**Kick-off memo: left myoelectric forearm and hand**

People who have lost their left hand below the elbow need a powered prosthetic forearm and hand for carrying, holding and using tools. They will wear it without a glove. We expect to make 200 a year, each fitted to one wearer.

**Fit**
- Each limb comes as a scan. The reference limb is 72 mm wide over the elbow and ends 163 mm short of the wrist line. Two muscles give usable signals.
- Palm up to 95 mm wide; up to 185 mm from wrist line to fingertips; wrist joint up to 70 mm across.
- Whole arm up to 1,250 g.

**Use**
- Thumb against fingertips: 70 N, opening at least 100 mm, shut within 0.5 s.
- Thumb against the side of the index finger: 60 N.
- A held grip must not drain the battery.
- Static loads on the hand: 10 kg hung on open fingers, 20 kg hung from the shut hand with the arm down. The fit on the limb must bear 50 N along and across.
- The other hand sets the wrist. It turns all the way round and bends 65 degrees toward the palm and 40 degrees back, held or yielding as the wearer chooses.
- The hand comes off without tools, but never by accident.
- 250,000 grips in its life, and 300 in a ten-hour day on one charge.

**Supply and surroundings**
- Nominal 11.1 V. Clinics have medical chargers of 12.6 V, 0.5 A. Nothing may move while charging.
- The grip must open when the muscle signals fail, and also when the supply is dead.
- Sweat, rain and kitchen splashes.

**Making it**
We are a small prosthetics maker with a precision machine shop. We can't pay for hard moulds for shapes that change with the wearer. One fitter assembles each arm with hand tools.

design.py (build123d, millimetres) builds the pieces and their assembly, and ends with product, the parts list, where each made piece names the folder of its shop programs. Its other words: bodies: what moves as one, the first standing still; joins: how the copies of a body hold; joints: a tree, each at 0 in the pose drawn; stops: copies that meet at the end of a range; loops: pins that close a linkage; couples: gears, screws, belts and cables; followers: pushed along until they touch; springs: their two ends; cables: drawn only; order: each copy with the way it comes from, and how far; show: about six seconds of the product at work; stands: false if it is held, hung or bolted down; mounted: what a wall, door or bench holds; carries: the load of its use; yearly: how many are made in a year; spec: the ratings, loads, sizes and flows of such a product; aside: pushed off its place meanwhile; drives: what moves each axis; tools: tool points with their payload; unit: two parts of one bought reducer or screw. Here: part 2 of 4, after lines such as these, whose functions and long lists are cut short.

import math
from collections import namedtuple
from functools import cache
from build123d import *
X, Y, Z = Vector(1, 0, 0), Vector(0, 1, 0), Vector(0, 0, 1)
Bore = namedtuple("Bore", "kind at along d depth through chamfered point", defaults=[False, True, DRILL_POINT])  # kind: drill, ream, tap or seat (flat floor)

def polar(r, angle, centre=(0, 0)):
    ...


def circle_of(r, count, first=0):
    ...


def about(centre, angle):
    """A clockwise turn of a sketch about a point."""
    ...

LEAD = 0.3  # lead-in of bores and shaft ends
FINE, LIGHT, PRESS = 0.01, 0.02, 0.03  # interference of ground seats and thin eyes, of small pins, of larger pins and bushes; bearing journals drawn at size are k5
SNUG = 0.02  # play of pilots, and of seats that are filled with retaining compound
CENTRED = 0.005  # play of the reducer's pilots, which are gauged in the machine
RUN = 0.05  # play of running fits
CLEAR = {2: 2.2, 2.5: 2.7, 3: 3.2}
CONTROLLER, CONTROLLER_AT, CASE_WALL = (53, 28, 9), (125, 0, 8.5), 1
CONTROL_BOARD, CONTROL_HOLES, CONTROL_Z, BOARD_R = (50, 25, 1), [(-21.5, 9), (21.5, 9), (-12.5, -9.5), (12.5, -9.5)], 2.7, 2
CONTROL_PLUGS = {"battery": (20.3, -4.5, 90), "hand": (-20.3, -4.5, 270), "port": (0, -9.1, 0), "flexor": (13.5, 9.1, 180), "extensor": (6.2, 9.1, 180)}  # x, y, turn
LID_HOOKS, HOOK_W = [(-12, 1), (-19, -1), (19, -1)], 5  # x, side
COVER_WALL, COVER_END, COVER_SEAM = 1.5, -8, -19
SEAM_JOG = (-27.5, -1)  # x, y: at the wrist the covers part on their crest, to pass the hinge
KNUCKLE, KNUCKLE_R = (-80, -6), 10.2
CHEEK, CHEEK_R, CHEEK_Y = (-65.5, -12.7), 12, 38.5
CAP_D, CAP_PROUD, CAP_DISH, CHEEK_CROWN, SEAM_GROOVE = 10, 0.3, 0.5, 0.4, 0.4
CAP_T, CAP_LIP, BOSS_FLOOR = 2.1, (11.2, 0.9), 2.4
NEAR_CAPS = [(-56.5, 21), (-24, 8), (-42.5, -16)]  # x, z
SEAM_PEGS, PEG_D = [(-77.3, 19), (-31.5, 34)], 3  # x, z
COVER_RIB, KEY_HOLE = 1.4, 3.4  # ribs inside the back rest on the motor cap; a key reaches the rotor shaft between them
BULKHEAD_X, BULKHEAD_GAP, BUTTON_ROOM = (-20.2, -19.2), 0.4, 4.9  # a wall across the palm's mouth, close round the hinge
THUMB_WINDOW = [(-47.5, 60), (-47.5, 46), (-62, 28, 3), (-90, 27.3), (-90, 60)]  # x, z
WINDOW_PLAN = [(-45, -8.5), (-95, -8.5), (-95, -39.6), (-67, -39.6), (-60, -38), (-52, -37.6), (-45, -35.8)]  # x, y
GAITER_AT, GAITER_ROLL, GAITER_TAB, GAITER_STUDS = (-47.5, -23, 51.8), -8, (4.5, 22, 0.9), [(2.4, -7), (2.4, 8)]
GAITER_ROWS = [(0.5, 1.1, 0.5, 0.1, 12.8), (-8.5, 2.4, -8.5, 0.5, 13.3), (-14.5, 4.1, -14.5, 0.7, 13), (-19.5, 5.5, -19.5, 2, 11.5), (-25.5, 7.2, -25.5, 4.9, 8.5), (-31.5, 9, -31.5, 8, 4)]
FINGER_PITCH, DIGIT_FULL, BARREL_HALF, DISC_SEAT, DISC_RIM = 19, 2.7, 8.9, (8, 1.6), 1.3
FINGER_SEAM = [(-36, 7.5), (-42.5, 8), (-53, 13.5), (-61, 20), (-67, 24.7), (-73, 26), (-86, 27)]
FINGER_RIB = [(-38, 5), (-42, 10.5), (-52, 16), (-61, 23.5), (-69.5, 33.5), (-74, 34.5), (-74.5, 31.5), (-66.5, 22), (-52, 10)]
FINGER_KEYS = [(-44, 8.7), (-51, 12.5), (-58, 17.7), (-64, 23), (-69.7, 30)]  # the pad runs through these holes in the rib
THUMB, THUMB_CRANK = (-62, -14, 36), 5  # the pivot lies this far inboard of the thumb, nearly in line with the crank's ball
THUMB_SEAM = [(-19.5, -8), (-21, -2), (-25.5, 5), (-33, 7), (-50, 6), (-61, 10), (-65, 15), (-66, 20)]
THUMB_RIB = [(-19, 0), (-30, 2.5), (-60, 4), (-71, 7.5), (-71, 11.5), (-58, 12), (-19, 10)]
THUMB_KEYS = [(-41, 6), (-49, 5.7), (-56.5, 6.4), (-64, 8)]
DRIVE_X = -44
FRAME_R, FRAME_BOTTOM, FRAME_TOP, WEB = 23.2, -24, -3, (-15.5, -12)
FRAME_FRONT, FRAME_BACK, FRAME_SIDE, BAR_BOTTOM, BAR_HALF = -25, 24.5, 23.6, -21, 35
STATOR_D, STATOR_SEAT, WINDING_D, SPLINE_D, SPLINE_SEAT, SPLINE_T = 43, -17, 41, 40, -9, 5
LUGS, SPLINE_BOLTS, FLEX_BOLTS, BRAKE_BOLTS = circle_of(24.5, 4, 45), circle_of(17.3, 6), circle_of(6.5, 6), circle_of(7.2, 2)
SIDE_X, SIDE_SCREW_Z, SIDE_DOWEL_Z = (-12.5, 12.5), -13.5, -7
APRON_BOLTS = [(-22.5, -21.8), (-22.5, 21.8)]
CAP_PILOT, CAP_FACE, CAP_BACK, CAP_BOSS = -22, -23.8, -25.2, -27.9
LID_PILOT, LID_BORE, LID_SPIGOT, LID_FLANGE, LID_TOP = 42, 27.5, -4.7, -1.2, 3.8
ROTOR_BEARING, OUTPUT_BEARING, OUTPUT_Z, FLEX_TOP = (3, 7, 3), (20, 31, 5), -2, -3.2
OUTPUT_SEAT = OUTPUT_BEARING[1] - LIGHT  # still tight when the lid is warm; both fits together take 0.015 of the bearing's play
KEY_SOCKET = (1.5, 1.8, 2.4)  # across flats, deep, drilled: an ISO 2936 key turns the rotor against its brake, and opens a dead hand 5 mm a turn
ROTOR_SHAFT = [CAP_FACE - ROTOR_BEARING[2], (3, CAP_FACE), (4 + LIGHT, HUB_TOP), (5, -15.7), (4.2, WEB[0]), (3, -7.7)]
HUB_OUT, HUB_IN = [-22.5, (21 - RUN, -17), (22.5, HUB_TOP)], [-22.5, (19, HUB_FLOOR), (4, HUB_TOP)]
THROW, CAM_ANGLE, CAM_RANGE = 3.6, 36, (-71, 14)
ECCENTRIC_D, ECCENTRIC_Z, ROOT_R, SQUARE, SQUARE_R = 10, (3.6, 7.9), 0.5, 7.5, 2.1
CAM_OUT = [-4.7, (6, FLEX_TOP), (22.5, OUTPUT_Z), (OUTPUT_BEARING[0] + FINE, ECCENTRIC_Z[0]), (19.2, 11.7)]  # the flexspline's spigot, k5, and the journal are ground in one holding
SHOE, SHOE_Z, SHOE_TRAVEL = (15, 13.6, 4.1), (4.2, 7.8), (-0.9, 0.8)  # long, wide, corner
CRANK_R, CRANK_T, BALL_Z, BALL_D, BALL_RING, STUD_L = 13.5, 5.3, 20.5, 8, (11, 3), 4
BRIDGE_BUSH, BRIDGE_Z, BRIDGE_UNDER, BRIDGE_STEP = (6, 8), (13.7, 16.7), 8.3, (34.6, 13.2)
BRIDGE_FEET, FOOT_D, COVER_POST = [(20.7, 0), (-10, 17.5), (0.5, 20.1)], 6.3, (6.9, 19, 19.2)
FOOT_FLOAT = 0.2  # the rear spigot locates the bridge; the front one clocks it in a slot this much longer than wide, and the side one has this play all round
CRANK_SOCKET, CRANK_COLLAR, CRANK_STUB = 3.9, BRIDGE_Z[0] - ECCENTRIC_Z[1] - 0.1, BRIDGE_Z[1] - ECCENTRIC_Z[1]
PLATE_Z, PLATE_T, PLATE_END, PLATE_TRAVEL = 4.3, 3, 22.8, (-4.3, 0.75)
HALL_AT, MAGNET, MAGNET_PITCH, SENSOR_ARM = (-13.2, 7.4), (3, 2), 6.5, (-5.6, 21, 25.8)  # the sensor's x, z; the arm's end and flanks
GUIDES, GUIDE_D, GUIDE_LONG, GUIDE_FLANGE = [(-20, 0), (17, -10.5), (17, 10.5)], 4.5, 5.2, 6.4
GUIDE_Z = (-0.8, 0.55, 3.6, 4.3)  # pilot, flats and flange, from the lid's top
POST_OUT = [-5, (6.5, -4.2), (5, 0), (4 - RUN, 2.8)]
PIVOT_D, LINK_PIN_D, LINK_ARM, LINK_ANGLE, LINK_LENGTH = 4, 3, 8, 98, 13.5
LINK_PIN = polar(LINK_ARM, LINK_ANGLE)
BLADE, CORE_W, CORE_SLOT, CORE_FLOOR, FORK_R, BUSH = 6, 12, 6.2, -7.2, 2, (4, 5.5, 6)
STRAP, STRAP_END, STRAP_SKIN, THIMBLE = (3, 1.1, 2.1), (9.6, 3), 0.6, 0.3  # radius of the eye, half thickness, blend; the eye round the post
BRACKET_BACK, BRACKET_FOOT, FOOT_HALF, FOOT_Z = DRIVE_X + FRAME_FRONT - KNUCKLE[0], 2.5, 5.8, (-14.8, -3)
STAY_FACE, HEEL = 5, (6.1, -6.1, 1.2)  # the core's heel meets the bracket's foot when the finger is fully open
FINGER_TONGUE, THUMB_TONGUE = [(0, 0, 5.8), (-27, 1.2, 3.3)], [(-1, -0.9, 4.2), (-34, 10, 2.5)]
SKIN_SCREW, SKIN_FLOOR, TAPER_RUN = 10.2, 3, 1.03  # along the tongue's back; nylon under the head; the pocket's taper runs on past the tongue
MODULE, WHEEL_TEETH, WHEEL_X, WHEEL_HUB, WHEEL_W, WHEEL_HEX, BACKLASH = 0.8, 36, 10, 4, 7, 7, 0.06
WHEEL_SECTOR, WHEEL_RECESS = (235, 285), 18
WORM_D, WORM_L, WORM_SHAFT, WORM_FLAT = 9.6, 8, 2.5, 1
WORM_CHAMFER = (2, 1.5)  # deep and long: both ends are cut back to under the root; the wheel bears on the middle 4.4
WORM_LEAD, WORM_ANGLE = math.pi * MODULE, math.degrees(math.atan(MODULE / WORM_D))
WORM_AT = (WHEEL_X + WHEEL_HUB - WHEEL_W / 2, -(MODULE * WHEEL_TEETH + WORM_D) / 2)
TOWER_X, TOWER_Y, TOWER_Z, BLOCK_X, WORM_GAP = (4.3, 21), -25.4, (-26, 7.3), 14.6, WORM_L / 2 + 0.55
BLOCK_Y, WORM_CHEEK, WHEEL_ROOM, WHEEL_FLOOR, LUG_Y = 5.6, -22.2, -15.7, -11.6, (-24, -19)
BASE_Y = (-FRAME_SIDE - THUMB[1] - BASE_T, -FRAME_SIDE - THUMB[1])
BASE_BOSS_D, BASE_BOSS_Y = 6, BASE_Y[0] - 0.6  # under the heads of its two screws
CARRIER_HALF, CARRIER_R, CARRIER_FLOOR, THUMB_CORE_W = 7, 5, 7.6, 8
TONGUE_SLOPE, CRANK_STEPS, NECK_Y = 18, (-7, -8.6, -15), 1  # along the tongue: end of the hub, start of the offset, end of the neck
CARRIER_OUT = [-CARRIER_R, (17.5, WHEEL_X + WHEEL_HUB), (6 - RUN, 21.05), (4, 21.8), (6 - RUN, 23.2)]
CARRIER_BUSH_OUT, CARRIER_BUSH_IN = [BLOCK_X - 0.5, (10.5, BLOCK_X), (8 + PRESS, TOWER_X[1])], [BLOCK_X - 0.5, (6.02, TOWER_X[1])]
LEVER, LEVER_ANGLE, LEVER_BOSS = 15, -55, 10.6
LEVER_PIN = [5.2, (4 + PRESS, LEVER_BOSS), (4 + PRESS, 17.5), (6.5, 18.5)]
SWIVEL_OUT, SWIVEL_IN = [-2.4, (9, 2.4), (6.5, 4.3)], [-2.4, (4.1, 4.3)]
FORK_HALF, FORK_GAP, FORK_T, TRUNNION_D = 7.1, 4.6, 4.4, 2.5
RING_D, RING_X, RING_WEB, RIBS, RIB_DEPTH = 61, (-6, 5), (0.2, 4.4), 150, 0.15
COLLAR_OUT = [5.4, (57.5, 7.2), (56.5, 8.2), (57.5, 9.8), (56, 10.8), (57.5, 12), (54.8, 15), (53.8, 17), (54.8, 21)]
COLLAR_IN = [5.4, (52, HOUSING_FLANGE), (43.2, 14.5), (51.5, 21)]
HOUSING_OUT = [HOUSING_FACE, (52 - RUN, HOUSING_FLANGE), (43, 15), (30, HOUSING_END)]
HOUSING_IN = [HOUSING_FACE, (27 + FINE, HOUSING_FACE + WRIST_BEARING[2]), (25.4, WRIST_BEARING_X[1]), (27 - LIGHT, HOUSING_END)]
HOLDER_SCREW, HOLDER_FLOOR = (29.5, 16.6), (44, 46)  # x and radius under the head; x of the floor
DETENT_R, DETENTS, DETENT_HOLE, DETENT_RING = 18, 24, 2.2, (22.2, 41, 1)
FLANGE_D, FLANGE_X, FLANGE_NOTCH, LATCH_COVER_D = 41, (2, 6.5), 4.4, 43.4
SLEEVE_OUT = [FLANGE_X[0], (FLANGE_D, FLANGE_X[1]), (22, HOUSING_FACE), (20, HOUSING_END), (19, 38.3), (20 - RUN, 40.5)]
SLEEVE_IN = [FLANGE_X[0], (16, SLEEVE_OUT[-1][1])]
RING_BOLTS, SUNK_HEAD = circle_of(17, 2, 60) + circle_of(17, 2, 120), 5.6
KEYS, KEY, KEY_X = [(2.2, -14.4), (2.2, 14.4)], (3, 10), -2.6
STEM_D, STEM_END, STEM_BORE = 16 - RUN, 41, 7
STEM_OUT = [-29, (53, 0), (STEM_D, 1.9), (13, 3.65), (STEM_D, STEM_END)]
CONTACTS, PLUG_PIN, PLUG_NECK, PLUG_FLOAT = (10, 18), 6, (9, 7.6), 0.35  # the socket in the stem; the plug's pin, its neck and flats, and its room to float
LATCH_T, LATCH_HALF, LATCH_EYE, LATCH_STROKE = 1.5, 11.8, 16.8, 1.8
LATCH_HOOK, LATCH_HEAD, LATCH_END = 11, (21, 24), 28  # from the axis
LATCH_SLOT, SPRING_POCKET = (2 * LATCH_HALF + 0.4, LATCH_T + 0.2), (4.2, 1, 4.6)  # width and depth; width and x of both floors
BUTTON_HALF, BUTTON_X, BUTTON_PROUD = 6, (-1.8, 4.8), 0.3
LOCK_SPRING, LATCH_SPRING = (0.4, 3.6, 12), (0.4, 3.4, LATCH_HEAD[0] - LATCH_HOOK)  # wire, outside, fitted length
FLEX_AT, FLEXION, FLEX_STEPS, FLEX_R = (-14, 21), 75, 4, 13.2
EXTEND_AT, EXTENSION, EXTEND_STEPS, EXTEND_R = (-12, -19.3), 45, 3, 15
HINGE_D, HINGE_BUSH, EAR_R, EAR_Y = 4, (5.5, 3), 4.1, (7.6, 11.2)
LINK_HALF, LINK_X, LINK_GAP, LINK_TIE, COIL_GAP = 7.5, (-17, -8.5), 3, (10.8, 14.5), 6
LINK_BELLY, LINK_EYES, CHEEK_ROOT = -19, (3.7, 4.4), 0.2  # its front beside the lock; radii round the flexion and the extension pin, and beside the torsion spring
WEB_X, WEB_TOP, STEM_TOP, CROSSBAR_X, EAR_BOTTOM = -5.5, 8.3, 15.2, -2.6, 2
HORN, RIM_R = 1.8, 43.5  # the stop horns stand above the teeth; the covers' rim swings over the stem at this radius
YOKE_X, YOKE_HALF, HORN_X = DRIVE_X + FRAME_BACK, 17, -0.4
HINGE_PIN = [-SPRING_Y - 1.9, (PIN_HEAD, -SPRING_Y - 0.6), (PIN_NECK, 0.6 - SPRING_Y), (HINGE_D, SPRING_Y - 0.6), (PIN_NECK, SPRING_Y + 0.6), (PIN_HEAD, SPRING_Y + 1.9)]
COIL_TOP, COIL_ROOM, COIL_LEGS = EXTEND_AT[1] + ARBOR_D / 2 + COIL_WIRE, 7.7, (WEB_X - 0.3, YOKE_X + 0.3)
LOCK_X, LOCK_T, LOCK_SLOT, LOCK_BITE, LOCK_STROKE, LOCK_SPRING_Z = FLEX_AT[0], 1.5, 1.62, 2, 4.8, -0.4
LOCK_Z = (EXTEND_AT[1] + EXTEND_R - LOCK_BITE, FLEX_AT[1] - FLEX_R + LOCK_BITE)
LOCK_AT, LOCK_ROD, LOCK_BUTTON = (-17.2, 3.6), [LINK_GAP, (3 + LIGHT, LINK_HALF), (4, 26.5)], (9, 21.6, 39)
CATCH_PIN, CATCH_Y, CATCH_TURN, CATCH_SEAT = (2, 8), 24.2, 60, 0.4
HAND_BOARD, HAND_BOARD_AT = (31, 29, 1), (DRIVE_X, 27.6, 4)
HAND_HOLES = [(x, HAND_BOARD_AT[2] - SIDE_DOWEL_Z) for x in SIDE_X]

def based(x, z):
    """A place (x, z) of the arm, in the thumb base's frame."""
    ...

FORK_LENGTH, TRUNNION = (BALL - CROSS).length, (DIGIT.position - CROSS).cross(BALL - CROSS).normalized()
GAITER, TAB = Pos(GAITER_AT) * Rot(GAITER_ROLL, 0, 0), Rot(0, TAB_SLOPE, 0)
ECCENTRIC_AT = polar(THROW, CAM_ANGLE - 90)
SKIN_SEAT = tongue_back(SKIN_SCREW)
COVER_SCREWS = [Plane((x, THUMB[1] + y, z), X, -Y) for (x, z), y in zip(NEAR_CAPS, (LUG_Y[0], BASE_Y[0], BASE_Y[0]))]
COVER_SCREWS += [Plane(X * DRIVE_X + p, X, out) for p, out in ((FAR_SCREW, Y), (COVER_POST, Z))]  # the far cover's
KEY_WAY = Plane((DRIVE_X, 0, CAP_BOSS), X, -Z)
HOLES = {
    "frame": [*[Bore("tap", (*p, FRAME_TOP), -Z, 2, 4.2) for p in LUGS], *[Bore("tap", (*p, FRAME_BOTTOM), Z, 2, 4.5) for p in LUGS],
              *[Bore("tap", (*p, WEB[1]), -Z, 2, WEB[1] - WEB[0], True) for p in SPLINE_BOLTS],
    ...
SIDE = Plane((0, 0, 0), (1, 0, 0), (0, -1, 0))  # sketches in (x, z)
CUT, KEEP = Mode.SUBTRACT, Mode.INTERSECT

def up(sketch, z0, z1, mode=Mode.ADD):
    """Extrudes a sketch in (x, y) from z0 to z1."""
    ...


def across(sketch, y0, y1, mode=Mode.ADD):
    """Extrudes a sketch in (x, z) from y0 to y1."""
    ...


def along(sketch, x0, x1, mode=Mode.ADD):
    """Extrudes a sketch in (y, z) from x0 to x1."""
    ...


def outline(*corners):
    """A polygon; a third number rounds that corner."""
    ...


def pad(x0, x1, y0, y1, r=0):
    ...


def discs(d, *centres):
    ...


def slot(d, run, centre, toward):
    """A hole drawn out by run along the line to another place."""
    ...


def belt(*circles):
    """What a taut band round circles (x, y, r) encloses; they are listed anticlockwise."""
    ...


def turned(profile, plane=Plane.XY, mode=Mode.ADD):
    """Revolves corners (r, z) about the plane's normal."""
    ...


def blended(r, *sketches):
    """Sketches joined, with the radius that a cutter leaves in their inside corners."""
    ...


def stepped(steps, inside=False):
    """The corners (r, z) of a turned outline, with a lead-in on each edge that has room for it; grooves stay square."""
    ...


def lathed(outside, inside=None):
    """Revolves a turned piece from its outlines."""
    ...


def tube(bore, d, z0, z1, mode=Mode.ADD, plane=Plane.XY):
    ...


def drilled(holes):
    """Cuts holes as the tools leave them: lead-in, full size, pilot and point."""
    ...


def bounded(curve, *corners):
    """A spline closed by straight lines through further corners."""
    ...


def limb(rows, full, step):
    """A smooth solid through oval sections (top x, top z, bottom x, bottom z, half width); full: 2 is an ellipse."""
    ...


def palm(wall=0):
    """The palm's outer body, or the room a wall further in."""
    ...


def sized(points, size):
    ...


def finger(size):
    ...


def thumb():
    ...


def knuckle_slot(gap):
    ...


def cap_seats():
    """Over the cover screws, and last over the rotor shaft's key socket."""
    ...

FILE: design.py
def make_controller_case():
    long, wide, high = CONTROLLER
    with BuildPart() as p:
        up(pad(-long / 2, long / 2, -wide / 2, wide / 2, 2.5), 0, high - CASE_WALL)
        up(pad(CASE_WALL - long / 2, long / 2 - CASE_WALL, CASE_WALL - wide / 2, wide / 2 - CASE_WALL, 1.5), CASE_WALL, high, CUT)
        up(discs(5, *CONTROL_HOLES), CASE_WALL, CONTROL_Z)
        up(discs(2, *CONTROL_HOLES), CONTROL_Z, CONTROL_Z + 3)
        for x, y, turn in CONTROL_PLUGS.values():
            up(Pos(x, y) * Rot(0, 0, turn) * pad(-6, 6, -8, 0), CONTROL_Z + 0.6, high, CUT)
        for x, side in LID_HOOKS:
            along(outline(*[(side * (wide / 2 + y), z) for y, z in ((-0.5, 1.5), (0.6, 1.5), (0.6, 2), (0, 3.2), (-0.5, 3.2))]), x - HOOK_W / 2, x + HOOK_W / 2)
    return p.part


def make_controller_lid():  # snaps over the case; its posts hold the board down
    long, wide, high = CONTROLLER
    with BuildPart() as p:
        up(pad(-long / 2, long / 2, -wide / 2, wide / 2, 2.5), high - CASE_WALL, high)
        up(discs(4.6, *CONTROL_HOLES), CONTROL_Z + CONTROL_BOARD[2], high - CASE_WALL)
        up(discs(2.3, *CONTROL_HOLES), CONTROL_Z, CONTROL_Z + 3.4, CUT)
        hook = [(-1, high), (-1, high - CASE_WALL), (0.8, high - CASE_WALL), (0.8, 1.45), (0.1, 1.45), (0.1, 1.1), (0.8, 0.2), (1.8, 0.2), (1.8, high)]
        for x, side in LID_HOOKS:
            along(outline(*[(side * (wide / 2 + y), z) for y, z in hook]), x - HOOK_W / 2, x + HOOK_W / 2)
    return p.part


def bare_board(size, holes):
    with BuildPart() as p:
        up(pad(-size[0] / 2, size[0] / 2, -size[1] / 2, size[1] / 2, BOARD_R), 0, size[2])
        up(discs(CLEAR[2], *holes), 0, size[2], CUT)
    return p.part


def make_controller_board():
    return bare_board(CONTROL_BOARD, CONTROL_HOLES)


def make_hand_board():
    return bare_board(HAND_BOARD, HAND_HOLES)


# ---------------------------------------------------------------- wrist

def turned_piece(outside, inside=None, holes=None):
    with BuildPart() as p:
        lathed(outside, inside)
        drilled(HOLES.get(holes, []))
    return p.part


def make_lamination_collar():
    return turned_piece(COLLAR_OUT, COLLAR_IN, "collar")


def make_rotator_housing():
    return turned_piece(HOUSING_OUT, HOUSING_IN, "housing")


def flange_notches(play=0):
    return discs(FLANGE_NOTCH - play, *circle_of(FLANGE_D / 2 + 0.5, 2, 90))


def spring_pockets():
    return [pad(side * (LATCH_HOOK - 2), side * 26, -SPRING_POCKET[0] / 2, SPRING_POCKET[0] / 2, 1.6) for side in (-1, 1)]


def make_rotator_sleeve():
    with BuildPart() as p:
        lathed(SLEEVE_OUT, SLEEVE_IN)
        up(pad(-25, 25, -LATCH_SLOT[0] / 2, LATCH_SLOT[0] / 2), 0, FLANGE_X[0] + LATCH_SLOT[1], CUT)
        lead_in(p, (SLEEVE_IN[1][0], FLANGE_X[0] + LATCH_SLOT[1]))
        for pocket in spring_pockets():
            up(pocket, *SPRING_POCKET[1:], CUT)
        up(flange_notches(), *FLANGE_X, CUT)
        drilled(HOLES["sleeve"])
    return p.part


def make_detent_ring():  # hard strip, keyed to the sleeve; the detent balls drop into its holes
    bore, d, thick = DETENT_RING
    return round_part((bore, d, 0, thick), holes=[(DETENT_HOLE, circle_of(DETENT_R, DETENTS), 0, thick), (KEY[0] + 0.1, KEYS, 0, thick)])


def make_latch_cover():  # takes the pull on the hand from the latches to the sleeve
    with BuildPart() as p:
        lathed([0, (LATCH_COVER_D, FLANGE_X[0])], [0, (SLEEVE_IN[1][0] + 0.2, FLANGE_X[0])])
        for pocket in spring_pockets():
            up(pocket, *SPRING_POCKET[1:], CUT)
        drilled(HOLES["latch cover"])
        for bolt in RING_BOLTS:
            turned([(0, 0), (SUNK_HEAD / 2, 0), (0, SUNK_HEAD / 2)], Plane((*bolt, 0)), CUT)
    return p.part


def ribbed(r):
    return outline(*[polar(r - RIB_DEPTH * (k % 2), 180 * k / RIBS) for k in range(2 * RIBS)])


def make_wrist_ring():
    r, (front, back) = RING_D / 2, RING_X
    with BuildPart() as p:
        up(ribbed(r), front + 0.4, back - 0.4)
        tube(0, RING_D - 0.8, front, back)
        tube(0, RING_D - 4, front, RING_WEB[0], CUT)
        tube(0, RING_D - 4, RING_WEB[1], back, CUT)
        tube(0, LATCH_COVER_D + 0.4, front, FLANGE_X[0], CUT)  # its web lies behind the latch cover, keyed to the sleeve
        up(discs(FLANGE_D + 0.3) - flange_notches(0.4), front, back, CUT)
        up(pad(-LATCH_HEAD[1] - 0.1, LATCH_HEAD[1] + 0.1, -LATCH_HALF - 0.4, LATCH_HALF + 0.4), FLANGE_X[0] - 0.3, back, CUT)  # stops the latches when the hand is off
        along(pad(-BUTTON_HALF - 0.3, BUTTON_HALF + 0.3, BUTTON_X[0] - 0.3, 10, 1.5), -r - 1, r + 1, CUT)  # button windows
    return p.part


def make_latch_plate():  # a hook round the stem; two lie head to tail, and either holds the hand alone
    (neck, head), inner = LATCH_HEAD, LATCH_EYE / 2
    peg = lambda x: [(x, 1, 0.2), (x - 2, 1, 0.5), (x - 2, -1, 0.5), (x, -1, 0.2)]
    with BuildPart() as p:
        up(outline((LATCH_END, -4, 1), (LATCH_END, 4, 1), (head, 4), (head, LATCH_HALF, 1), (-LATCH_HOOK, LATCH_HALF, 2), *peg(-LATCH_HOOK), (-LATCH_HOOK, 0.3 - inner, 1),
                   (-3.5, 0.3 - inner, 0.5), (-3.5, 0), (LATCH_STROKE, 0), (LATCH_STROKE, inner), (neck, inner, 2), *peg(neck), (neck, -4, 1)), 0, LATCH_T)
        up(discs(LATCH_EYE, (LATCH_STROKE, 0)), 0, LATCH_T, CUT)
    return p.part


def make_release_button():  # nearly flush, so that only a fingertip works it
    r, (front, back) = RING_D / 2 + BUTTON_PROUD, BUTTON_X
    with BuildPart() as p:
        along(pad(-BUTTON_HALF, BUTTON_HALF, front, back, 1.3), LATCH_HEAD[1], r + 1)
        up(ribbed(r), front - 1, back + 1, KEEP)
        along(pad(-4.1, 4.1, FLANGE_X[0] - RUN, FLANGE_X[0] + LATCH_SLOT[1] - RUN), 0, LATCH_END, CUT)
    return p.part


def plug_neck(room=0):
    d, flats = PLUG_NECK
    return discs(d + 2 * room) & pad(-d, d, -flats / 2 - room, flats / 2 + room)


def make_slip_ring_holder():  # the plug floats in its floor, held against turning by two flats
    (hub, end), (x, r), (floor, back) = HOUSING_OUT[-1], HOLDER_SCREW, HOLDER_FLOOR
    with BuildPart() as p:
        lathed([x - 3.5, (hub + 2.6, back)], [x - 3.5, (hub + 0.2, end), (28.8, floor), (5, back)])
        up(plug_neck(PLUG_FLOAT), floor, back, CUT)
        for side in (-1, 1):
            across(discs(5, (0, x)), *sorted((side * hub / 2, side * r)))
        across(discs(2.3, (0, x)), -r, r, CUT)
    return p.part


def lock_slot():
    half = LOCK_SLOT / 2
    with BuildSketch() as s, Locations((LOCK_X, sum(LOCK_Z) / 2)):
        SlotOverall(LOCK_Z[1] - LOCK_Z[0] + 2 * half, LOCK_SLOT, rotation=90)
    return s.sketch


def make_wrist_stem():  # its two ears are toothed for the lock; the far one's horn ends the flexion on the lock plunger
    (x, z), reach = FLEX_AT, KEYS[1][1] + 2.5
    sector = discs(2 * FLEX_R, FLEX_AT) & outline(FLEX_AT, (0, 0), (-40, 0), polar(25, 270 - FLEXION, FLEX_AT))
    neck = outline(FLEX_AT, (x, z - FLEX_R + 1), (WEB_X - 2, EAR_BOTTOM + 4), (0, EAR_BOTTOM + 4), (0, STEM_TOP), (x + 3.9, STEM_TOP), (x + 3, z))
    horn = about(FLEX_AT, FLEXION) * (pad(x - 5, x, 0, z - 7) - lock_slot()) & discs(2 * (FLEX_R + HORN), FLEX_AT) & discs(2 * RIM_R, EXTEND_AT)
    with BuildSketch() as ear:
        add(blended(1.55, sector, neck, belt((x, z, 3.1), (*polar(7.4, 189, FLEX_AT), 3.3))))
        add(pad(WEB_X, 0, EAR_BOTTOM, STEM_TOP))
        for k in range(FLEX_STEPS + 1):
            add(about(FLEX_AT, FLEXION * k / FLEX_STEPS) * lock_slot(), mode=CUT)
    web = blended(3.1, pad(-WEB_TOP, -COIL_TOP, -5.5, 5.5), pad(-WEB_TOP, -EAR_BOTTOM, -EAR_Y[1], EAR_Y[1]))
    with BuildPart() as p:
        turned([(0, 0), *stem_outline(), (0, STEM_END)])
        across(Rot(0, 0, 90) * ear.sketch, -EAR_Y[1], EAR_Y[1])
        across(Rot(0, 0, 90) * horn, *EAR_Y)
        up(pad(-40, 40, -EAR_Y[0], EAR_Y[0]), STEM_OUT[0], WEB_X, CUT)
        up(pad(-40, -WEB_TOP, -EAR_Y[0], EAR_Y[0], 3.1), WEB_X, 0, CUT)
        up(web, WEB_X, 0)
        up(blended(3.1, web, pad(KEYS[0][0] - 2.5, KEYS[0][0] + 2.5, -reach, reach, 2.4)), CROSSBAR_X, 0)
        drilled([*HOLES["stem"], Bore("drill", (0, 0, STEM_END), -Z, STEM_BORE, STEM_END - WEB_X, True), Bore("seat", (0, 0, STEM_END), -Z, *CONTACTS, chamfered=False)])
    return p.part


def stem_outline():
    """The shank: its groove keeps square edges for the latches, and its cone pushes them aside."""
    steps = STEM_OUT[1:]
    return [(d / 2, z) for (_, z0), (d, z1) in zip(steps, steps[1:]) for z in (z0, z1)][:-1] + [(STEM_D / 2, STEM_END - 3.5), (5.9, STEM_END)]


def make_wrist_link():  # shuts on the stem's web behind and on the yoke's plate in front; the rated load, thumb up, twists it with 8.9 N m
    (front, back), (low, high), (upper, lower) = LINK_X, LINK_TIE, LINK_EYES
    bar = outline((front, FLEX_AT[1]), (LINK_BELLY, low, 5), (LINK_BELLY, FRAME_TOP + 2, 1.5), (front, FRAME_TOP + 1.2), (front, COIL_TOP - 1), polar(lower - 0.1, 190, EXTEND_AT),
                  polar(lower - 0.1, -20, EXTEND_AT), (WEB_X, COIL_TOP), (WEB_X, -4.5), (back, 1), (back, high, 5), polar(upper - 0.1, 0, FLEX_AT))
    with BuildPart() as p:
        across(blended(2.1, bar, discs(2 * upper, FLEX_AT), discs(2 * lower, EXTEND_AT), discs(5, LOCK_AT)), -LINK_HALF, LINK_HALF)
        across(lock_slot(), -LINK_HALF, LINK_HALF, CUT)
        for room in (pad(-LINK_GAP, LINK_GAP, high, 40, 2.1), pad(-LINK_GAP, LINK_GAP, LOCK_Z[0] - 1.3, low, 2.1), pad(-COIL_GAP, COIL_GAP, -40, COIL_TOP, CHEEK_ROOT)):
            along(room, -30, 0, CUT)
        drilled(HOLES["link"])
    return p.part


def make_wrist_yoke():  # its two ears are toothed for the lock; their horns end the extension on the lock plunger
    (x, z), face = EXTEND_AT, LINK_X[0]
    sector = discs(2 * EXTEND_R, EXTEND_AT) & outline((YOKE_X, BAR_BOTTOM), (x, BAR_BOTTOM), polar(EAR_R - 0.1, -40, EXTEND_AT), (HORN_X, z + 7.3), (HORN_X, 0), (YOKE_X, 0))
    horn = about(EXTEND_AT, EXTENSION) * pad(LOCK_X, LOCK_X + 4, z + 10, z + EXTEND_R + HORN) & pad(x, HORN_X, z, 0)
    with BuildSketch() as ear:
        add(blended(1.6, sector, discs(2 * EAR_R, EXTEND_AT), pad(YOKE_X, LOCK_X, BAR_BOTTOM, z + EXTEND_R)))
        add(horn)
        for k in range(EXTEND_STEPS + 1):
            add(about(EXTEND_AT, EXTENSION * k / EXTEND_STEPS) * lock_slot(), mode=CUT)
    with BuildPart() as p:
        for side in (-1, 1):
            across(ear.sketch, *sorted(side * y for y in EAR_Y))
        along(outline((-YOKE_HALF, BAR_BOTTOM, 3), (YOKE_HALF, BAR_BOTTOM, 3), (YOKE_HALF, FRAME_TOP, 2), (-YOKE_HALF, FRAME_TOP, 2)), YOKE_X, face)
        along(pad(-EAR_Y[0], EAR_Y[0], -40, COIL_TOP, 2.1), YOKE_X, face, CUT)  # the torsion spring's leg bears on this notch
        drilled(HOLES["yoke"])
    return p.part


def make_hinge_pin():  # the centring springs hook into its grooves
    return turned_piece(HINGE_PIN)


def make_lock_plunger():  # a flat bolt whose four lugs stand in the teeth of all four ears; pushed in, it frees them
    (low, high), outer, cut = LOCK_Z, EAR_Y[1] + 0.3, LOCK_BITE + 0.3
    with BuildPart() as p:
        up(pad(-outer, outer, low, high, 0.4) + pad(0, LOCK_BUTTON[1], 0.5, high - cut, 0.4), 0, LOCK_T)
        for z in LOCK_Z:
            up(pad(LOCK_STROKE - CATCH_SEAT - outer, LOCK_STROKE - EAR_Y[0] + 0.3, z - cut, z + cut, 0.3), 0, LOCK_T, CUT)
        up(pad(-LINK_GAP - 0.5, LOCK_SPRING[2] - LINK_GAP, LOCK_SPRING_Z - 2, LOCK_SPRING_Z + 2), 0, LOCK_T, CUT)
    return p.part


def make_lock_rod():
    return turned_piece(LOCK_ROD, holes="lock rod")


def make_lock_button():  # pushed and turned, it stays in on the catch pin and leaves the wrist sprung
    (d, start, end), half, rest = LOCK_BUTTON, CATCH_PIN[0] / 2 + 0.15, CATCH_Y - CATCH_PIN[0] / 2
    gate = (rest + LOCK_STROKE - 0.05, rest + LOCK_STROKE + CATCH_PIN[0] + 0.05)
    with BuildPart() as p:
        tube(0, d, start, end)
        fillet(p.edges().sort_by(Axis.Z)[-1], 0.8)
        up(discs(1.6, *circle_of(d / 2 + 0.4, 10, 18)), end - 5, end, CUT)
        tube(0, LOCK_ROD[-1][0] + 0.3, 0, LOCK_ROD[-1][1] + LOCK_STROKE + 0.5, CUT)
        across(pad(-half, half, rest, gate[1]), -d, d, CUT)
        for way in (90, 270):
            up(outline((0, 0), polar(d, way), polar(d, way - CATCH_TURN)), *gate, CUT)
        extrude(Rot(0, 0, -CATCH_TURN) * (SIDE * pad(-half, half, rest + LOCK_STROKE - CATCH_SEAT, gate[1])), d, both=True, mode=CUT)
    return p.part


# ---------------------------------------------------------------- main drive

def barrel(*more):
    return blended(3.2, discs(2 * FRAME_R), discs(5.6, *LUGS), *more)


def make_palm_frame():
    bar, heel = pad(FRAME_FRONT, FRAME_FRONT + 5, -BAR_HALF, BAR_HALF, 1), pad(12, FRAME_BACK, -YOKE_HALF, YOKE_HALF, 1)
    with BuildPart() as p:
        up(barrel(), FRAME_BOTTOM, BAR_BOTTOM)
        up(barrel(bar, heel, pad(FRAME_FRONT + 1, 0, -18, 18), *[pad(x - 3, x + 3, -FRAME_SIDE, FRAME_SIDE, 0.5) for x in SIDE_X]), BAR_BOTTOM, FRAME_TOP)
        for steps in ([FRAME_BOTTOM, (STATOR_D, STATOR_SEAT), (WINDING_D, WEB[0])], [WEB[1], (SPLINE_D, SPLINE_SEAT), (LID_PILOT, FRAME_TOP)]):
            for (d, z1), z0 in zip(steps[1:], (steps[0], steps[1][1])):
                tube(0, d, z0, z1, CUT)
        lead_in(p, (STATOR_D, FRAME_BOTTOM), (SPLINE_D, SPLINE_SEAT), (LID_PILOT, FRAME_TOP))
        up(pad(-3.5, 3.5, 15, 30), FRAME_BOTTOM, BAR_BOTTOM, CUT)  # way out for the motor's leads
        drilled(HOLES["frame"])
    return p.part


def lead_in(builder, *rims):
    """Chamfers the circular edges (diameter, z) about the z axis."""
    chamfer([e for e in builder.edges().filter_by(GeomType.CIRCLE) for d, z in rims if abs(e.radius - d / 2) + (e.arc_center - Z * z).length < 0.001], LEAD)


def make_motor_cap():
    with BuildPart() as p:
        up(barrel(), CAP_BACK, FRAME_BOTTOM)
        tube(0, 19, FRAME_BOTTOM, CAP_FACE)
        tube(40.6, STATOR_D - SNUG, FRAME_BOTTOM, CAP_PILOT)
        lead_in(p, (STATOR_D - SNUG, CAP_PILOT))
        up(pad(-3.5, 3.5, 15, 30), FRAME_BOTTOM, CAP_PILOT, CUT)
        tube(0, 9.6, CAP_BOSS, CAP_BACK)
        drilled(HOLES["motor cap"])
    return p.part

def make_gearbox_lid():
    rear, front, side = BRIDGE_FEET
    with BuildPart() as p:
        up(barrel(discs(FOOT_D + 0.6, *BRIDGE_FEET)), FRAME_TOP, LID_FLANGE)
        up(blended(2.1, discs(34.4), discs(FOOT_D, *GUIDES), *[belt((0, 0, FOOT_D / 2), (*foot, FOOT_D / 2)) for foot in BRIDGE_FEET]), LID_FLANGE, LID_TOP)
        tube(0, LID_PILOT - CENTRED, LID_SPIGOT, FRAME_TOP)
        tube(0, OUTPUT_SEAT, LID_SPIGOT, OUTPUT_Z + OUTPUT_BEARING[2], CUT)
        tube(0, LID_BORE, LID_SPIGOT, LID_TOP, CUT)
        lead_in(p, (LID_PILOT - CENTRED, LID_SPIGOT), (OUTPUT_SEAT, LID_SPIGOT))
        for seats in (discs(GUIDE_D, *GUIDES, rear, side), slot(GUIDE_D, FOOT_FLOAT, front, rear)):
            up(seats, LID_TOP + GUIDE_Z[0], LID_TOP, CUT)
        drilled(HOLES["lid"])
    return p.part


def make_cam_bridge():  # stands on three spigots; its post carries the palm face of the far cover
    (rear, front, side), (under, top), r, post = BRIDGE_FEET, BRIDGE_Z, FOOT_D / 2, COVER_POST[:2]
    plan = blended(3.1, discs(11.6), belt((0, 0, r), (*rear, r)), belt((0, 0, 5), (10, 1, r), (*post, r), (*side, r), (*front, r)))
    with BuildPart() as p:
        up(plan, BRIDGE_UNDER, BRIDGE_STEP[1])
        up(plan & blended(2.1, discs(BRIDGE_STEP[0]), discs(FOOT_D + 0.4, post)), BRIDGE_STEP[1], top)
        up(discs(23.2, (0, -3.5)), BRIDGE_UNDER, under, CUT)  # room for the crank
        up(discs(FOOT_D, post), top, COVER_POST[2])
        up(discs(FOOT_D, *BRIDGE_FEET), LID_TOP, BRIDGE_UNDER)
        for spigots in (discs(GUIDE_D - SNUG, rear, front), discs(GUIDE_D - FOOT_FLOAT, side)):
            up(spigots, LID_TOP + GUIDE_Z[0], LID_TOP)
        drilled(HOLES["bridge"])
    return p.part


def make_rotor_shaft():
    (flats, deep, drill), end = KEY_SOCKET, ROTOR_SHAFT[0]
    with BuildPart() as p:
        lathed(ROTOR_SHAFT)
        drilled([Bore("drill", (0, 0, end), Z, flats + 2 * RUN, drill)])
        with BuildSketch(Plane.XY.offset(end)):
            RegularPolygon((flats + RUN) / 2, 6, major_radius=False)
        extrude(amount=deep, mode=CUT)
    return p.part


def make_rotor_hub():
    return turned_piece(HUB_OUT, HUB_IN)


def square(centre, play=0):
    half = SQUARE / 2 - play / 2
    return pad(centre - half, centre + half, -half, half, SQUARE_R)


def make_cam():
    with BuildPart() as p:
        lathed(CAM_OUT[:-1])
        up(discs(ECCENTRIC_D - RUN, (THROW, 0)), *ECCENTRIC_Z)
        fillet([e for e in p.edges().filter_by(GeomType.CIRCLE) if (e.arc_center - Vector(THROW, 0, ECCENTRIC_Z[0])).length < 0.001], ROOT_R)
        up(square(THROW, RUN), ECCENTRIC_Z[1], CAM_OUT[-1][1])
        drilled(HOLES["cam"])
    return p.part


def make_cam_shoe():  # rides on the eccentric and bears on the plate with a flat
    (long, wide, corner), high = SHOE, SHOE_Z[1] - SHOE_Z[0]
    with BuildPart() as p:
        up(pad((RUN - long) / 2, (long - RUN) / 2, -wide / 2, wide / 2, corner), 0, high)
        tube(0, ECCENTRIC_D, 0, high, CUT)
        lead_in(p, (ECCENTRIC_D, 0), (ECCENTRIC_D, high))
    return p.part


def make_crank():  # its stub lies on the cam's axis
    stub = Plane((-THROW, 0, 0))
    with BuildPart() as p:
        up(belt((0, 0, 6.5), (CRANK_R - THROW, 0, 3.5), (0, 0, 6.5), (-THROW, 0, 4.3)), 0, CRANK_T)
        tube(0, BRIDGE_BUSH[1], CRANK_T, CRANK_COLLAR, plane=stub)
        tube(0, BRIDGE_BUSH[0] - SNUG, CRANK_COLLAR, CRANK_STUB, plane=stub)
        chamfer(p.edges().sort_by(Axis.Z)[-1], LEAD)
        up(square(0), 0, CRANK_SOCKET, CUT)
        drilled(HOLES["crank"])
    return p.part


def make_front_plate():
    (u, v), (long, wide, corner), (tip, inner, outer) = ECCENTRIC_AT, SHOE, SENSOR_ARM
    with BuildPart() as p:
        up(outline((-25.5, -33, 4), (-15.5, -33, 3), (-11, -21, 8), (PLATE_END, -21, 2), (PLATE_END, -4.3, 1), (16, -4.3, 4.2), (16, 4.3, 4.2), (PLATE_END, 4.3, 1),
                   (PLATE_END, 17, 2), (10, 17, 4), (6, 13, 4), (-14.5, 13, 5), (-15.5, inner, 2), (tip, inner, 2), (tip, outer, 2), (-16.6, outer, 2),
                   (-17.2, 32, 3), (-25.5, 32, 4)), 0, PLATE_T)
        up(pad(u - long / 2, u + long / 2, v - wide / 2 + SHOE_TRAVEL[0], v + wide / 2 + SHOE_TRAVEL[1], corner), 0, PLATE_T, CUT)
        for x, y in GUIDES:  # the front slot's ends are the hard stops; the rear slots run out
            end = x + GUIDE_LONG / 2 - PLATE_TRAVEL[0] if x < 0 else 30
            up(pad(x - GUIDE_LONG / 2 - PLATE_TRAVEL[1], end, y - GUIDE_D / 2, y + GUIDE_D / 2, 1.55), 0, PLATE_T, CUT)
        drilled(HOLES["plate"])
    return p.part


def make_guide_bush():
    with BuildPart() as p:
        tube(0, GUIDE_D - RUN, *GUIDE_Z[:2])
        up(discs(GUIDE_LONG) & pad(-5, 5, (RUN - GUIDE_D) / 2, (GUIDE_D - RUN) / 2), *GUIDE_Z[1:3])
        tube(0, GUIDE_FLANGE, *GUIDE_Z[2:])
        drilled(HOLES["guide"])
    return p.part


def make_link_post():
    return turned_piece(POST_OUT, holes="post")


# ---------------------------------------------------------------- fingers

def strap_body(less=0):
    """The strap without its holes, or what lies that much under its skin."""
    (eye, half, blend), (d, thick) = STRAP, STRAP_END
    side = blended(blend, discs(2 * (eye - less)), pad(0, LINK_LENGTH, less - half, half - less), pad(LINK_LENGTH - d / 2 + less, LINK_LENGTH + d, less - thick / 2, thick / 2 - less))
    with BuildPart() as p:
        across(side, -d, d)
        up(blended(blend, discs(d - 2 * less, (LINK_LENGTH, 0)), pad(-4, LINK_LENGTH, less - BLADE / 2, BLADE / 2 - less)), -4, 4, KEEP)
    return p.part


def strap_eyes(wall=0, mode=Mode.ADD):
    across(discs(LINK_PIN_D + 0.1 + 2 * wall), -BLADE / 2, BLADE / 2, mode)
    up(discs(POST_OUT[2][0] + 0.1 + 2 * wall, (LINK_LENGTH, 0)), -STRAP_END[1] / 2, STRAP_END[1] / 2, mode)


@cache
def make_strap_cord():
    with BuildPart() as p:
        add(strap_body(STRAP_SKIN))
        strap_eyes(THIMBLE)
        strap_eyes(mode=CUT)
    return p.part


def make_finger_strap():  # its cord pulls; its soft neck opens the finger, and folds under 3 N on the back of the tip
    with BuildPart() as p:
        add(strap_body())
        add(strap_body(STRAP_SKIN), mode=CUT)
        strap_eyes(THIMBLE, CUT)
    return p.part


def make_knuckle_bracket():
    face, (low, high) = BRACKET_BACK - BRACKET_FOOT, FOOT_Z
    with BuildPart() as p:
        across(blended(1.05, discs(8.8), outline((0, -3.4), (STAY_FACE, -3.4), (STAY_FACE, -9.2), (face, -9.2), (face, low), (BRACKET_BACK, low), (BRACKET_BACK, 3), (0, 4))),
               -FOOT_HALF, FOOT_HALF)
        for side in (-1, 1):
            across(outline((-6, low), (face, low), (face, high), (12, high), (12, 6), (-6, 6)), *sorted((side * BLADE / 2, side * 7)), CUT)
        drilled(HOLES["bracket"])
    return p.part


def make_finger_core():
    with BuildPart() as p:
        across(blended(2.1, belt(*FINGER_TONGUE), belt((0, 0, 5), (*LINK_PIN, 2.8)), belt((0, 0, 5), HEEL)), -CORE_W / 2, CORE_W / 2)
        across(belt((-16, 0.7, 2.6), (-25.5, 1.1, 1.7)), -CORE_W, CORE_W, CUT)  # teardrop opening
        up(pad(CORE_FLOOR, 12, -CORE_SLOT / 2, CORE_SLOT / 2, FORK_R), -12, 12, CUT)
        drilled(HOLES["finger core"])
    return p.part


@cache
def pad_room(size):
    """What of a digit is soft: all beyond the seam, less the rib that carries the pad and is keyed through it."""
    if size == "Thumb":
        seam, rib, half, keys = bounded(THUMB_SEAM, (-90, 20), (-90, -8)), THUMB_RIB, 5.2, THUMB_KEYS
    else:
        line = [(-29.5, 14), (-31, 10), *sized(FINGER_SEAM, size)]
        seam, rib, half, keys = bounded(line, (line[-1][0], 60), (line[0][0], 60)), sized(FINGER_RIB, size), 2.5, sized(FINGER_KEYS, size)
    with BuildPart() as keyed:
        across(outline(*[(*c, 1) for c in rib]), -half, half)
        across(discs(2, *keys), -half, half, CUT)
        up(outline((0, -6), (0, 6), (-35, 6), (-80, 2), (-80, -2), (-35, -6)), -20, 60, KEEP)
    with BuildPart() as p:
        across(seam, -15, 15)
        add(keyed.part, mode=CUT)
    return p.part


def finger_shell(size):
    """It is pushed onto the core's taper and held by one screw from the back, so a worn pad is changed with the hand shut."""
    root, tip = FINGER_TONGUE
    taper = belt(root, [a + (b - a) * TAPER_RUN for a, b in zip(root, tip)])
    with BuildPart() as p:
        add(finger(size))
        add(pad_room(size), mode=CUT)
        turned([(0, -BARREL_HALF), (KNUCKLE_R, -BARREL_HALF, 1), (KNUCKLE_R, BARREL_HALF, 1), (0, BARREL_HALF)], SIDE)
        for room in (taper, outline((-7.5, 0), (-7.5, 6), (-5, 8), (-5, 12), (12, 12), (12, -7.5), (0, -7.5), (0, 0))):
            across(room, -CORE_W / 2 - 0.1, CORE_W / 2 + 0.1, CUT)
        across(pad(1.2, 12, -12, 0), -BLADE / 2 - 0.4, BLADE / 2 + 0.4, CUT)
        for side in (-1, 1):
            across(discs(DISC_SEAT[0]), *sorted((side * (BARREL_HALF - DISC_SEAT[1]), side * 10)), CUT)
        tube(0, 2.9, -1, SKIN_FLOOR, CUT, SKIN_SEAT)
        tube(0, 5.2, SKIN_FLOOR, 10, CUT, SKIN_SEAT)
    return p.part


def soft_pad(whole, size):
    with BuildPart() as p:
        add(whole)
        add(pad_room(size), mode=KEEP)
    return p.part


def make_long_finger():
    return finger_shell("Long")


def make_ring_finger():
    return finger_shell("Ring")


def make_little_finger():
    return finger_shell("Little")


def make_long_pad():
    return soft_pad(finger("Long"), "Long")


def make_ring_pad():
    return soft_pad(finger("Ring"), "Ring")


def make_little_pad():
    return soft_pad(finger("Little"), "Little")


def make_knuckle_disc():
    r, deep, edge = DISC_SEAT[0] / 2 - 0.08, DISC_SEAT[1] - 0.1, KNUCKLE_R - 0.2
    with BuildPart() as p:
        turned([(0, -deep), (r - LEAD, -deep), (r, LEAD - deep), (r, 0), (edge, 0), (edge, 1, 0.5), (edge - DISC_RIM, 1.3), (edge - DISC_RIM - 0.2, 1.6), (4, 1.7), (0, 1.7)])
    return p.part


def make_knuckle_cover():
    with BuildPart() as p:
        across(knuckle_slot(0), -CHEEK_Y, CHEEK_Y)
        fillet(p.faces().sort_by(Axis.Y)[0].edges() + p.faces().sort_by(Axis.Y)[-1].edges(), 1)
        for side in (-1, 1):
            loft([SIDE.offset(side * y) * knuckle_slot(-border) for y, border in ((CHEEK_Y, 1.6), (CHEEK_Y + CHEEK_CROWN, 3.6))], ruled=True)
        across(knuckle_slot(-1.2), -BAR_HALF - 1, BAR_HALF + 1, CUT)
        across(outline((-95, -12), (-62, -12), (-62, -30), (-45, -30), (-45, 10), (-95, 10)), -BAR_HALF - 1, BAR_HALF + 1, CUT)
        for side in (-1, 1):  # ribs from the screws to the cheeks
            for back, top, start in ((-58, BAR_BOTTOM, 21.5), (-50, 5, BAR_HALF + 0.3)):
                across(knuckle_slot(-0.5) & pad(-68.5, back, -30, top), *sorted((side * start, side * (CHEEK_Y - 1))))
            across(knuckle_slot(-0.5) & pad(-63.5, -60, -30, -5), *sorted((side * 31, side * (CHEEK_Y - 1))))
        across(discs(2 * KNUCKLE_R + 1, KNUCKLE), -50, 0, CUT)
        across(discs(2 * KNUCKLE_R + 2, KNUCKLE), 0, 50, CUT)  # the little finger is fanned
        across(outline((-95, 15), (-72, 15), (-76, -8), (-80.5, -20), (-95, -20)), -50, 50, CUT)
        bolts = [(DRIVE_X + x, y) for x, y in APRON_BOLTS]
        up(pad(DRIVE_X - FRAME_R - 0.4, 0, -21.5, 21.5), -30, 0, CUT)
        up(discs(6.6, *bolts), BAR_BOTTOM - 2.8, BAR_BOTTOM)
        up(pad(-73, -68.5, -BAR_HALF, BAR_HALF), BAR_BOTTOM - 0.5, BAR_BOTTOM + 1, CUT)  # clears the brackets
        up(discs(4.4, *bolts), -30, BAR_BOTTOM - 1.8, CUT)
        up(discs(2.3, *bolts), -30, BAR_BOTTOM, CUT)
    return p.part


# ---------------------------------------------------------------- thumb

def make_thumb_base():
    (front, back), inner, (low, high) = TOWER_X, BASE_Y[1], TOWER_Z
    foot = [(*based(x, z), r) for x, z, r in ((-60, -19.5, 3), (-28, -19.5, 3), (-28, -4, 4), (-18.5, 10, 3))]
    lug = based(*NEAR_CAPS[0])
    with BuildPart() as p:
        across(outline(*foot, (back, -29, 4), (back, -21), (front, -21), (front, -30, 4), (*based(-60, -4), 4)), *BASE_Y)
        across(belt((*based(DRIVE_X, -5.5), 5.5), (*based(DRIVE_X + 3, 2), 4)), *BASE_Y, CUT)
        across(discs(BASE_BOSS_D, *[based(DRIVE_X + x, SIDE_SCREW_Z) for x in SIDE_X]), BASE_BOSS_Y, inner)
        across(pad(front, back, low, -WORM_GAP), LUG_Y[0], inner)
        across(pad(front + 1.4, back - 4.5, low, -WORM_GAP), TOWER_Y, LUG_Y[0])
        across(blended(2.1, belt((*lug, 3), (front + 2, lug[1], 3)), pad(front, back, low, -WORM_GAP)), *LUG_Y)
        across(pad(WORM_AT[0] - 3, back, -WORM_GAP, high), WORM_CHEEK, inner)
        across(pad(BLOCK_X, back, -BLOCK_Y, BLOCK_Y), inner, BLOCK_Y)
        across(pad(0, 16.7, -WORM_GAP, WORM_GAP, 1.6), TOWER_Y, BASE_Y[0], CUT)  # the worm's slot
        across(pad(0, BLOCK_X, WHEEL_FLOOR, 12, 2.1), WHEEL_ROOM, inner, CUT)  # room for the wheel; the thumb homes on its floor
        drilled(HOLES["base"])
    return p.part


def make_carrier_bush():
    return turned_piece(CARRIER_BUSH_OUT, CARRIER_BUSH_IN)


def make_thumb_carrier():  # its z is the positioning axis
    with BuildPart() as p:
        across(discs(2 * CARRIER_R) + pad(-CARRIER_R, CARRIER_R, 0, WHEEL_X), -CARRIER_HALF, CARRIER_HALF)
        along(pad(-THUMB_CORE_W / 2 - 0.1, THUMB_CORE_W / 2 + 0.1, -10, CARRIER_FLOOR, FORK_R), -6, 6, CUT)
        with BuildSketch(Plane.XY.offset(WHEEL_X)):
            RegularPolygon((WHEEL_HEX + LIGHT) / 2, 6, major_radius=False)
        extrude(amount=WHEEL_HUB)
        turned([(0, WHEEL_X + WHEEL_HUB), *[c for c in stepped(CARRIER_OUT) if c[0] < 4], (0, CARRIER_OUT[-1][1])])
        drilled(HOLES["carrier"])
    return p.part


def wheel_blank():
    (first, last), r, hub = WHEEL_SECTOR, MODULE * WHEEL_TEETH / 2, WHEEL_W / 2 - WHEEL_HUB
    arm = outline(polar(5.9, first - 55), polar(r - 1.5, first), polar(2 * r, first), polar(2 * r, last), polar(r - 1.5, last), polar(5.9, last + 55))
    with BuildPart() as p:
        up(blended(3.1, discs(12), arm & discs(2 * (r + MODULE) + 0.01)), -WHEEL_W / 2, WHEEL_W / 2)
        tube(0, WHEEL_RECESS, -WHEEL_W, hub, CUT)
    return p.part


def make_worm_wheel():  # a sector of five teeth, hobbed without a throat
    r, angle = MODULE * WHEEL_TEETH / 2, math.radians(20)
    base, involute = r * math.cos(angle), lambda a: math.tan(a) - a
    half = lambda at: math.degrees((WORM_LEAD / 2 - BACKLASH) / (2 * r) + involute(angle) - involute(math.acos(min(base / at, 1))))
    radii = (r - 1.25 * MODULE, r, r + MODULE)
    with BuildSketch() as teeth:
        with BuildLine():
            for k in range(WHEEL_TEETH):
                rise, fall, after = ([polar(at, 360 * j / WHEEL_TEETH + side * half(at)) for at in radii] for j, side in ((k, -1), (k, 1), (k + 1, -1)))
                ThreePointArc(*rise)
                Line(rise[-1], fall[-1])
                ThreePointArc(*fall[::-1])
                Line(fall[0], after[0])
        make_face()
    twist = math.degrees(WHEEL_W * MODULE / WORM_D / r)
    with BuildPart() as p:
        add(Solid.make_loft([(Pos(0, 0, side * WHEEL_W / 2) * Rot(0, 0, side * twist / 2) * teeth.sketch).wire() for side in (-1, 1)], ruled=True))
        add(wheel_blank(), mode=KEEP)
        with BuildSketch():
            RegularPolygon(WHEEL_HEX / 2, 6, major_radius=False)
        extrude(amount=WHEEL_W, both=True, mode=CUT)
    return p.part


def d_shaft(play=0):
    with BuildSketch() as s:
        Circle((WORM_SHAFT + play) / 2)
        add(pad(WORM_FLAT + play / 2, 3, -3, 3), mode=CUT)
    return s.sketch


def worm_outline():
    """The corners (r, z) of the worm's blank."""
    tip, half, (deep, long) = WORM_D / 2 + MODULE, WORM_L / 2, WORM_CHAMFER
    return [(tip - deep, -half), (tip, long - half), (tip, half - long), (tip - deep, half)]


def make_worm():  # single start, right hand, self-locking
    flank = math.tan(math.radians(20))
    groove = [(WORM_D / 2 + h, side * (WORM_LEAD / 4 + h * flank)) for side in (1, -1) for h in (-1.25 * MODULE, 1.3 * MODULE)[::side]]
    with BuildPart() as turn:
        with BuildLine() as path:
            Helix(WORM_LEAD, WORM_LEAD, WORM_D / 2)
        sweep(SIDE * outline(*groove), path.line, is_frenet=True)
    with BuildPart() as p:
        turned([(0, -WORM_L / 2), *worm_outline(), (0, WORM_L / 2)], Plane.XY.rotated((0, 0, 40)))
        for k in range(-3, 3):
            add(Pos(0, 0, k * WORM_LEAD) * turn.part, mode=CUT)
        up(d_shaft(RUN), -WORM_L, WORM_L, CUT)
    return p.part


def beyond(step):
    """What lies further out along the thumb's tongue."""
    return Rot(0, 0, -TONGUE_SLOPE) * pad(-50, step, -20, 20)


def make_thumb_core():  # cranked; its z is the lever
    turn, half, (hub, start, neck) = Rot(0, 0, 90 - LEVER_ANGLE), THUMB_CORE_W / 2, CRANK_STEPS
    side = blended(3.2, discs(11), turn * belt(*THUMB_TONGUE), pad(-4, 4, 0, LEVER_BOSS))
    with BuildPart() as p:
        across(side, -half, half)
        across(side & turn * beyond(start), -half - THUMB_CRANK, -half)
        across(turn * beyond(hub), NECK_Y, half, CUT)
        across(turn * beyond(neck), half - THUMB_CRANK, half, CUT)
        drilled(HOLES["thumb core"])
    return p.part


def make_lever_pin():
    return turned_piece(LEVER_PIN)


def make_link_swivel():
    return turned_piece(SWIVEL_OUT, SWIVEL_IN, "swivel")


def make_thumb_link():
    tines = outline(*[(x, s * y, r) for s in (1, -1) for x, y, r in [(-2.4, FORK_HALF, 0.5), (7.5, FORK_HALF, 3), (14.5, 2.4, 3), (FORK_LENGTH, 2.4, 0.5)][::s]])
    with BuildPart() as p:
        up(blended(2.1, tines, discs(BALL_RING[0] + 3, (FORK_LENGTH, 0))), -FORK_T / 2, FORK_T / 2)
        up(outline((-4, -FORK_GAP), (6.7, -FORK_GAP, 2.1), (13, 0, 2.1), (6.7, FORK_GAP, 2.1), (-4, FORK_GAP)), -FORK_T, FORK_T, CUT)
        up(discs(BALL_RING[0] - 1, (FORK_LENGTH, 0)), -FORK_T, FORK_T, CUT)
        drilled(HOLES["fork"])
    return p.part


def make_thumb_shell():
    with BuildPart() as p:
        add(thumb())
        add(pad_room("Thumb"), mode=CUT)
        across(outline((-11.5, 20), (-11.5, 7), (-9.5, 2), (-9.5, -12), (9, -12), (9, 20)), -15, 15, CUT)
        tongue = belt(*[(x, z, r + 0.15) for x, z, r in THUMB_TONGUE])
        across(tongue, -THUMB_CORE_W / 2 - 0.15, THUMB_CORE_W / 2 + 0.15, CUT)
        across(tongue - beyond(CRANK_STEPS[2] - 0.15), 0, THUMB_CRANK + NECK_Y + 0.15, CUT)
    return p.part


def make_thumb_pad():
    return soft_pad(thumb(), "Thumb")


def make_thumb_gaiter():
    long, wide, thick = GAITER_TAB
    with BuildPart() as p:
        add(limb(GAITER_ROWS, 3, 4))
        extrude(TAB * pad(-1, long, -wide / 2, wide / 2), thick)
        for stud in GAITER_STUDS:  # buttoned through the covers
            turned([(0, 0), (1, 0), (1, -1.3), (1.4, -1.3), (0.8, -2.3), (0, -2.3)], Plane(TAB * Pos(*stud)))
    return p.part


# ---------------------------------------------------------------- palm covers

def bulkhead():  # rests on the frame's heel, and keeps splashes and fingers from board and drives when the wrist is bent
    (front, back), heel, ears = BULKHEAD_X, YOKE_HALF + BULKHEAD_GAP, EAR_Y[1] + BULKHEAD_GAP
    edge = [(heel, BAR_BOTTOM), (heel, FRAME_TOP + BULKHEAD_GAP), (ears, FRAME_TOP + BULKHEAD_GAP), (ears, EXTEND_AT[1] + RIM_R + BULKHEAD_GAP)]
    with BuildPart() as p:
        along(discs(100) - outline(*edge, *[(-y, z) for y, z in edge[::-1]]), front, back)
        across(discs(2 * (BUTTON_ROOM + back - front), LOCK_AT) & pad(-40, back, -20, 20), heel, 50)
        across(discs(2 * BUTTON_ROOM + 0.1, LOCK_AT), -2, 50, CUT)
    return p.part


@cache
def palm_shell():
    """Both covers as one."""
    flare = lambda gap, y: SIDE.offset(-y) * knuckle_slot(gap)
    long, wide, _ = GAITER_TAB
    with BuildPart() as window:
        across(outline(*THUMB_WINDOW), -50, 0)
        up(outline(*WINDOW_PLAN), 0, 70, KEEP)
    with BuildPart() as room:
        add(palm(COVER_WALL))
        loft([flare(2, 1.5 - CHEEK_Y), flare(9, -46)], ruled=True, mode=CUT)
        for boss, plane in zip(COVER_SCREWS, cap_seats()):
            tube(0, 8, 0, 25, CUT, boss)
            tube(0, CAP_LIP[0] + 2.6, -CAP_T - 1.2, 3, CUT, plane)
        across(discs(PEG_D + 2.6, *SEAM_PEGS), COVER_SEAM - 3, COVER_SEAM + 5, CUT)
        for x in (-3.8, 3.8):
            along(pad(-24, 24, -40, CAP_BOSS), DRIVE_X + x - COVER_RIB / 2, DRIVE_X + x + COVER_RIB / 2, CUT)
        tube(0, CAP_LIP[0] + 2.6, 0, 10, CUT, KEY_WAY)
        add(bulkhead(), mode=CUT)
        extrude(GAITER * TAB * Pos(0, 0, -1.2) * pad(-1, long + 1, -wide / 2 - 1.2, wide / 2 + 1.2), 4, mode=CUT)
    with BuildPart() as p:
        add(palm())
        along(discs(120), COVER_END, 0, CUT)
        add(room.part, mode=CUT)
        across(knuckle_slot(0.5), -50, 50, CUT)
        across(outline((-95, 12.5), (-73, 3.6), (-73, -15), (-95, -15)), -50, 50, CUT)
        across(outline((-95, 13), (-79, 7.8), (-70, 7.8), (-70, 0), (-95, 0)), -36, 36, CUT)
        loft([flare(0.3, -CHEEK_Y), flare(5.5, -46)], ruled=True, mode=CUT)
        add(window.part, mode=CUT)
        extrude(GAITER * TAB * pad(-2, long + 0.1, -wide / 2 - 0.1, wide / 2 + 0.1), 5, mode=CUT)
        extrude(GAITER * TAB * discs(2.1, *GAITER_STUDS), -3, mode=CUT)
        up(Pos(DRIVE_X, 0) * discs(4.6, LUGS[0]), CAP_BACK - 1.9, CAP_BACK, CUT)  # room for a screw head
        across(Pos(*LOCK_AT) * pad(-BUTTON_ROOM, 30, -BUTTON_ROOM, 5.5, 4.85), 24, 50, CUT)  # the lock button swings out through this notch
        across(discs(2 * COIL_ROOM, EXTEND_AT), -COIL_GAP, COIL_GAP, CUT)  # clears the torsion spring
        turned([(0, -CAP_DISH), (CAP_D / 2 - 0.6, -CAP_DISH), (CAP_D / 2 + 2.4, 1), (0, 1)], Plane(Pos(-0.8, 0, -0.4) * cap_seats()[1].location), CUT)  # the rear cap lies in a dish
        for boss in COVER_SCREWS:
            tube(0, 2.8, 0, 25, CUT, boss)
            tube(0, 5.2, BOSS_FLOOR, 25, CUT, boss)
        tube(0, KEY_HOLE, 0, 10, CUT, KEY_WAY)
        for plane in cap_seats():
            tube(0, CAP_D, -CAP_T, 3, CUT, plane)
            tube(0, CAP_LIP[0] + 0.2, -CAP_T, CAP_LIP[1] - CAP_T, CUT, plane)
    return p.part


def near_side(gap):
    x, y = SEAM_JOG
    return outline((-100, -60), (0, -60), (0, y + gap), (x - gap, y + gap), (x - gap, COVER_SEAM + gap), (-100, COVER_SEAM + gap))
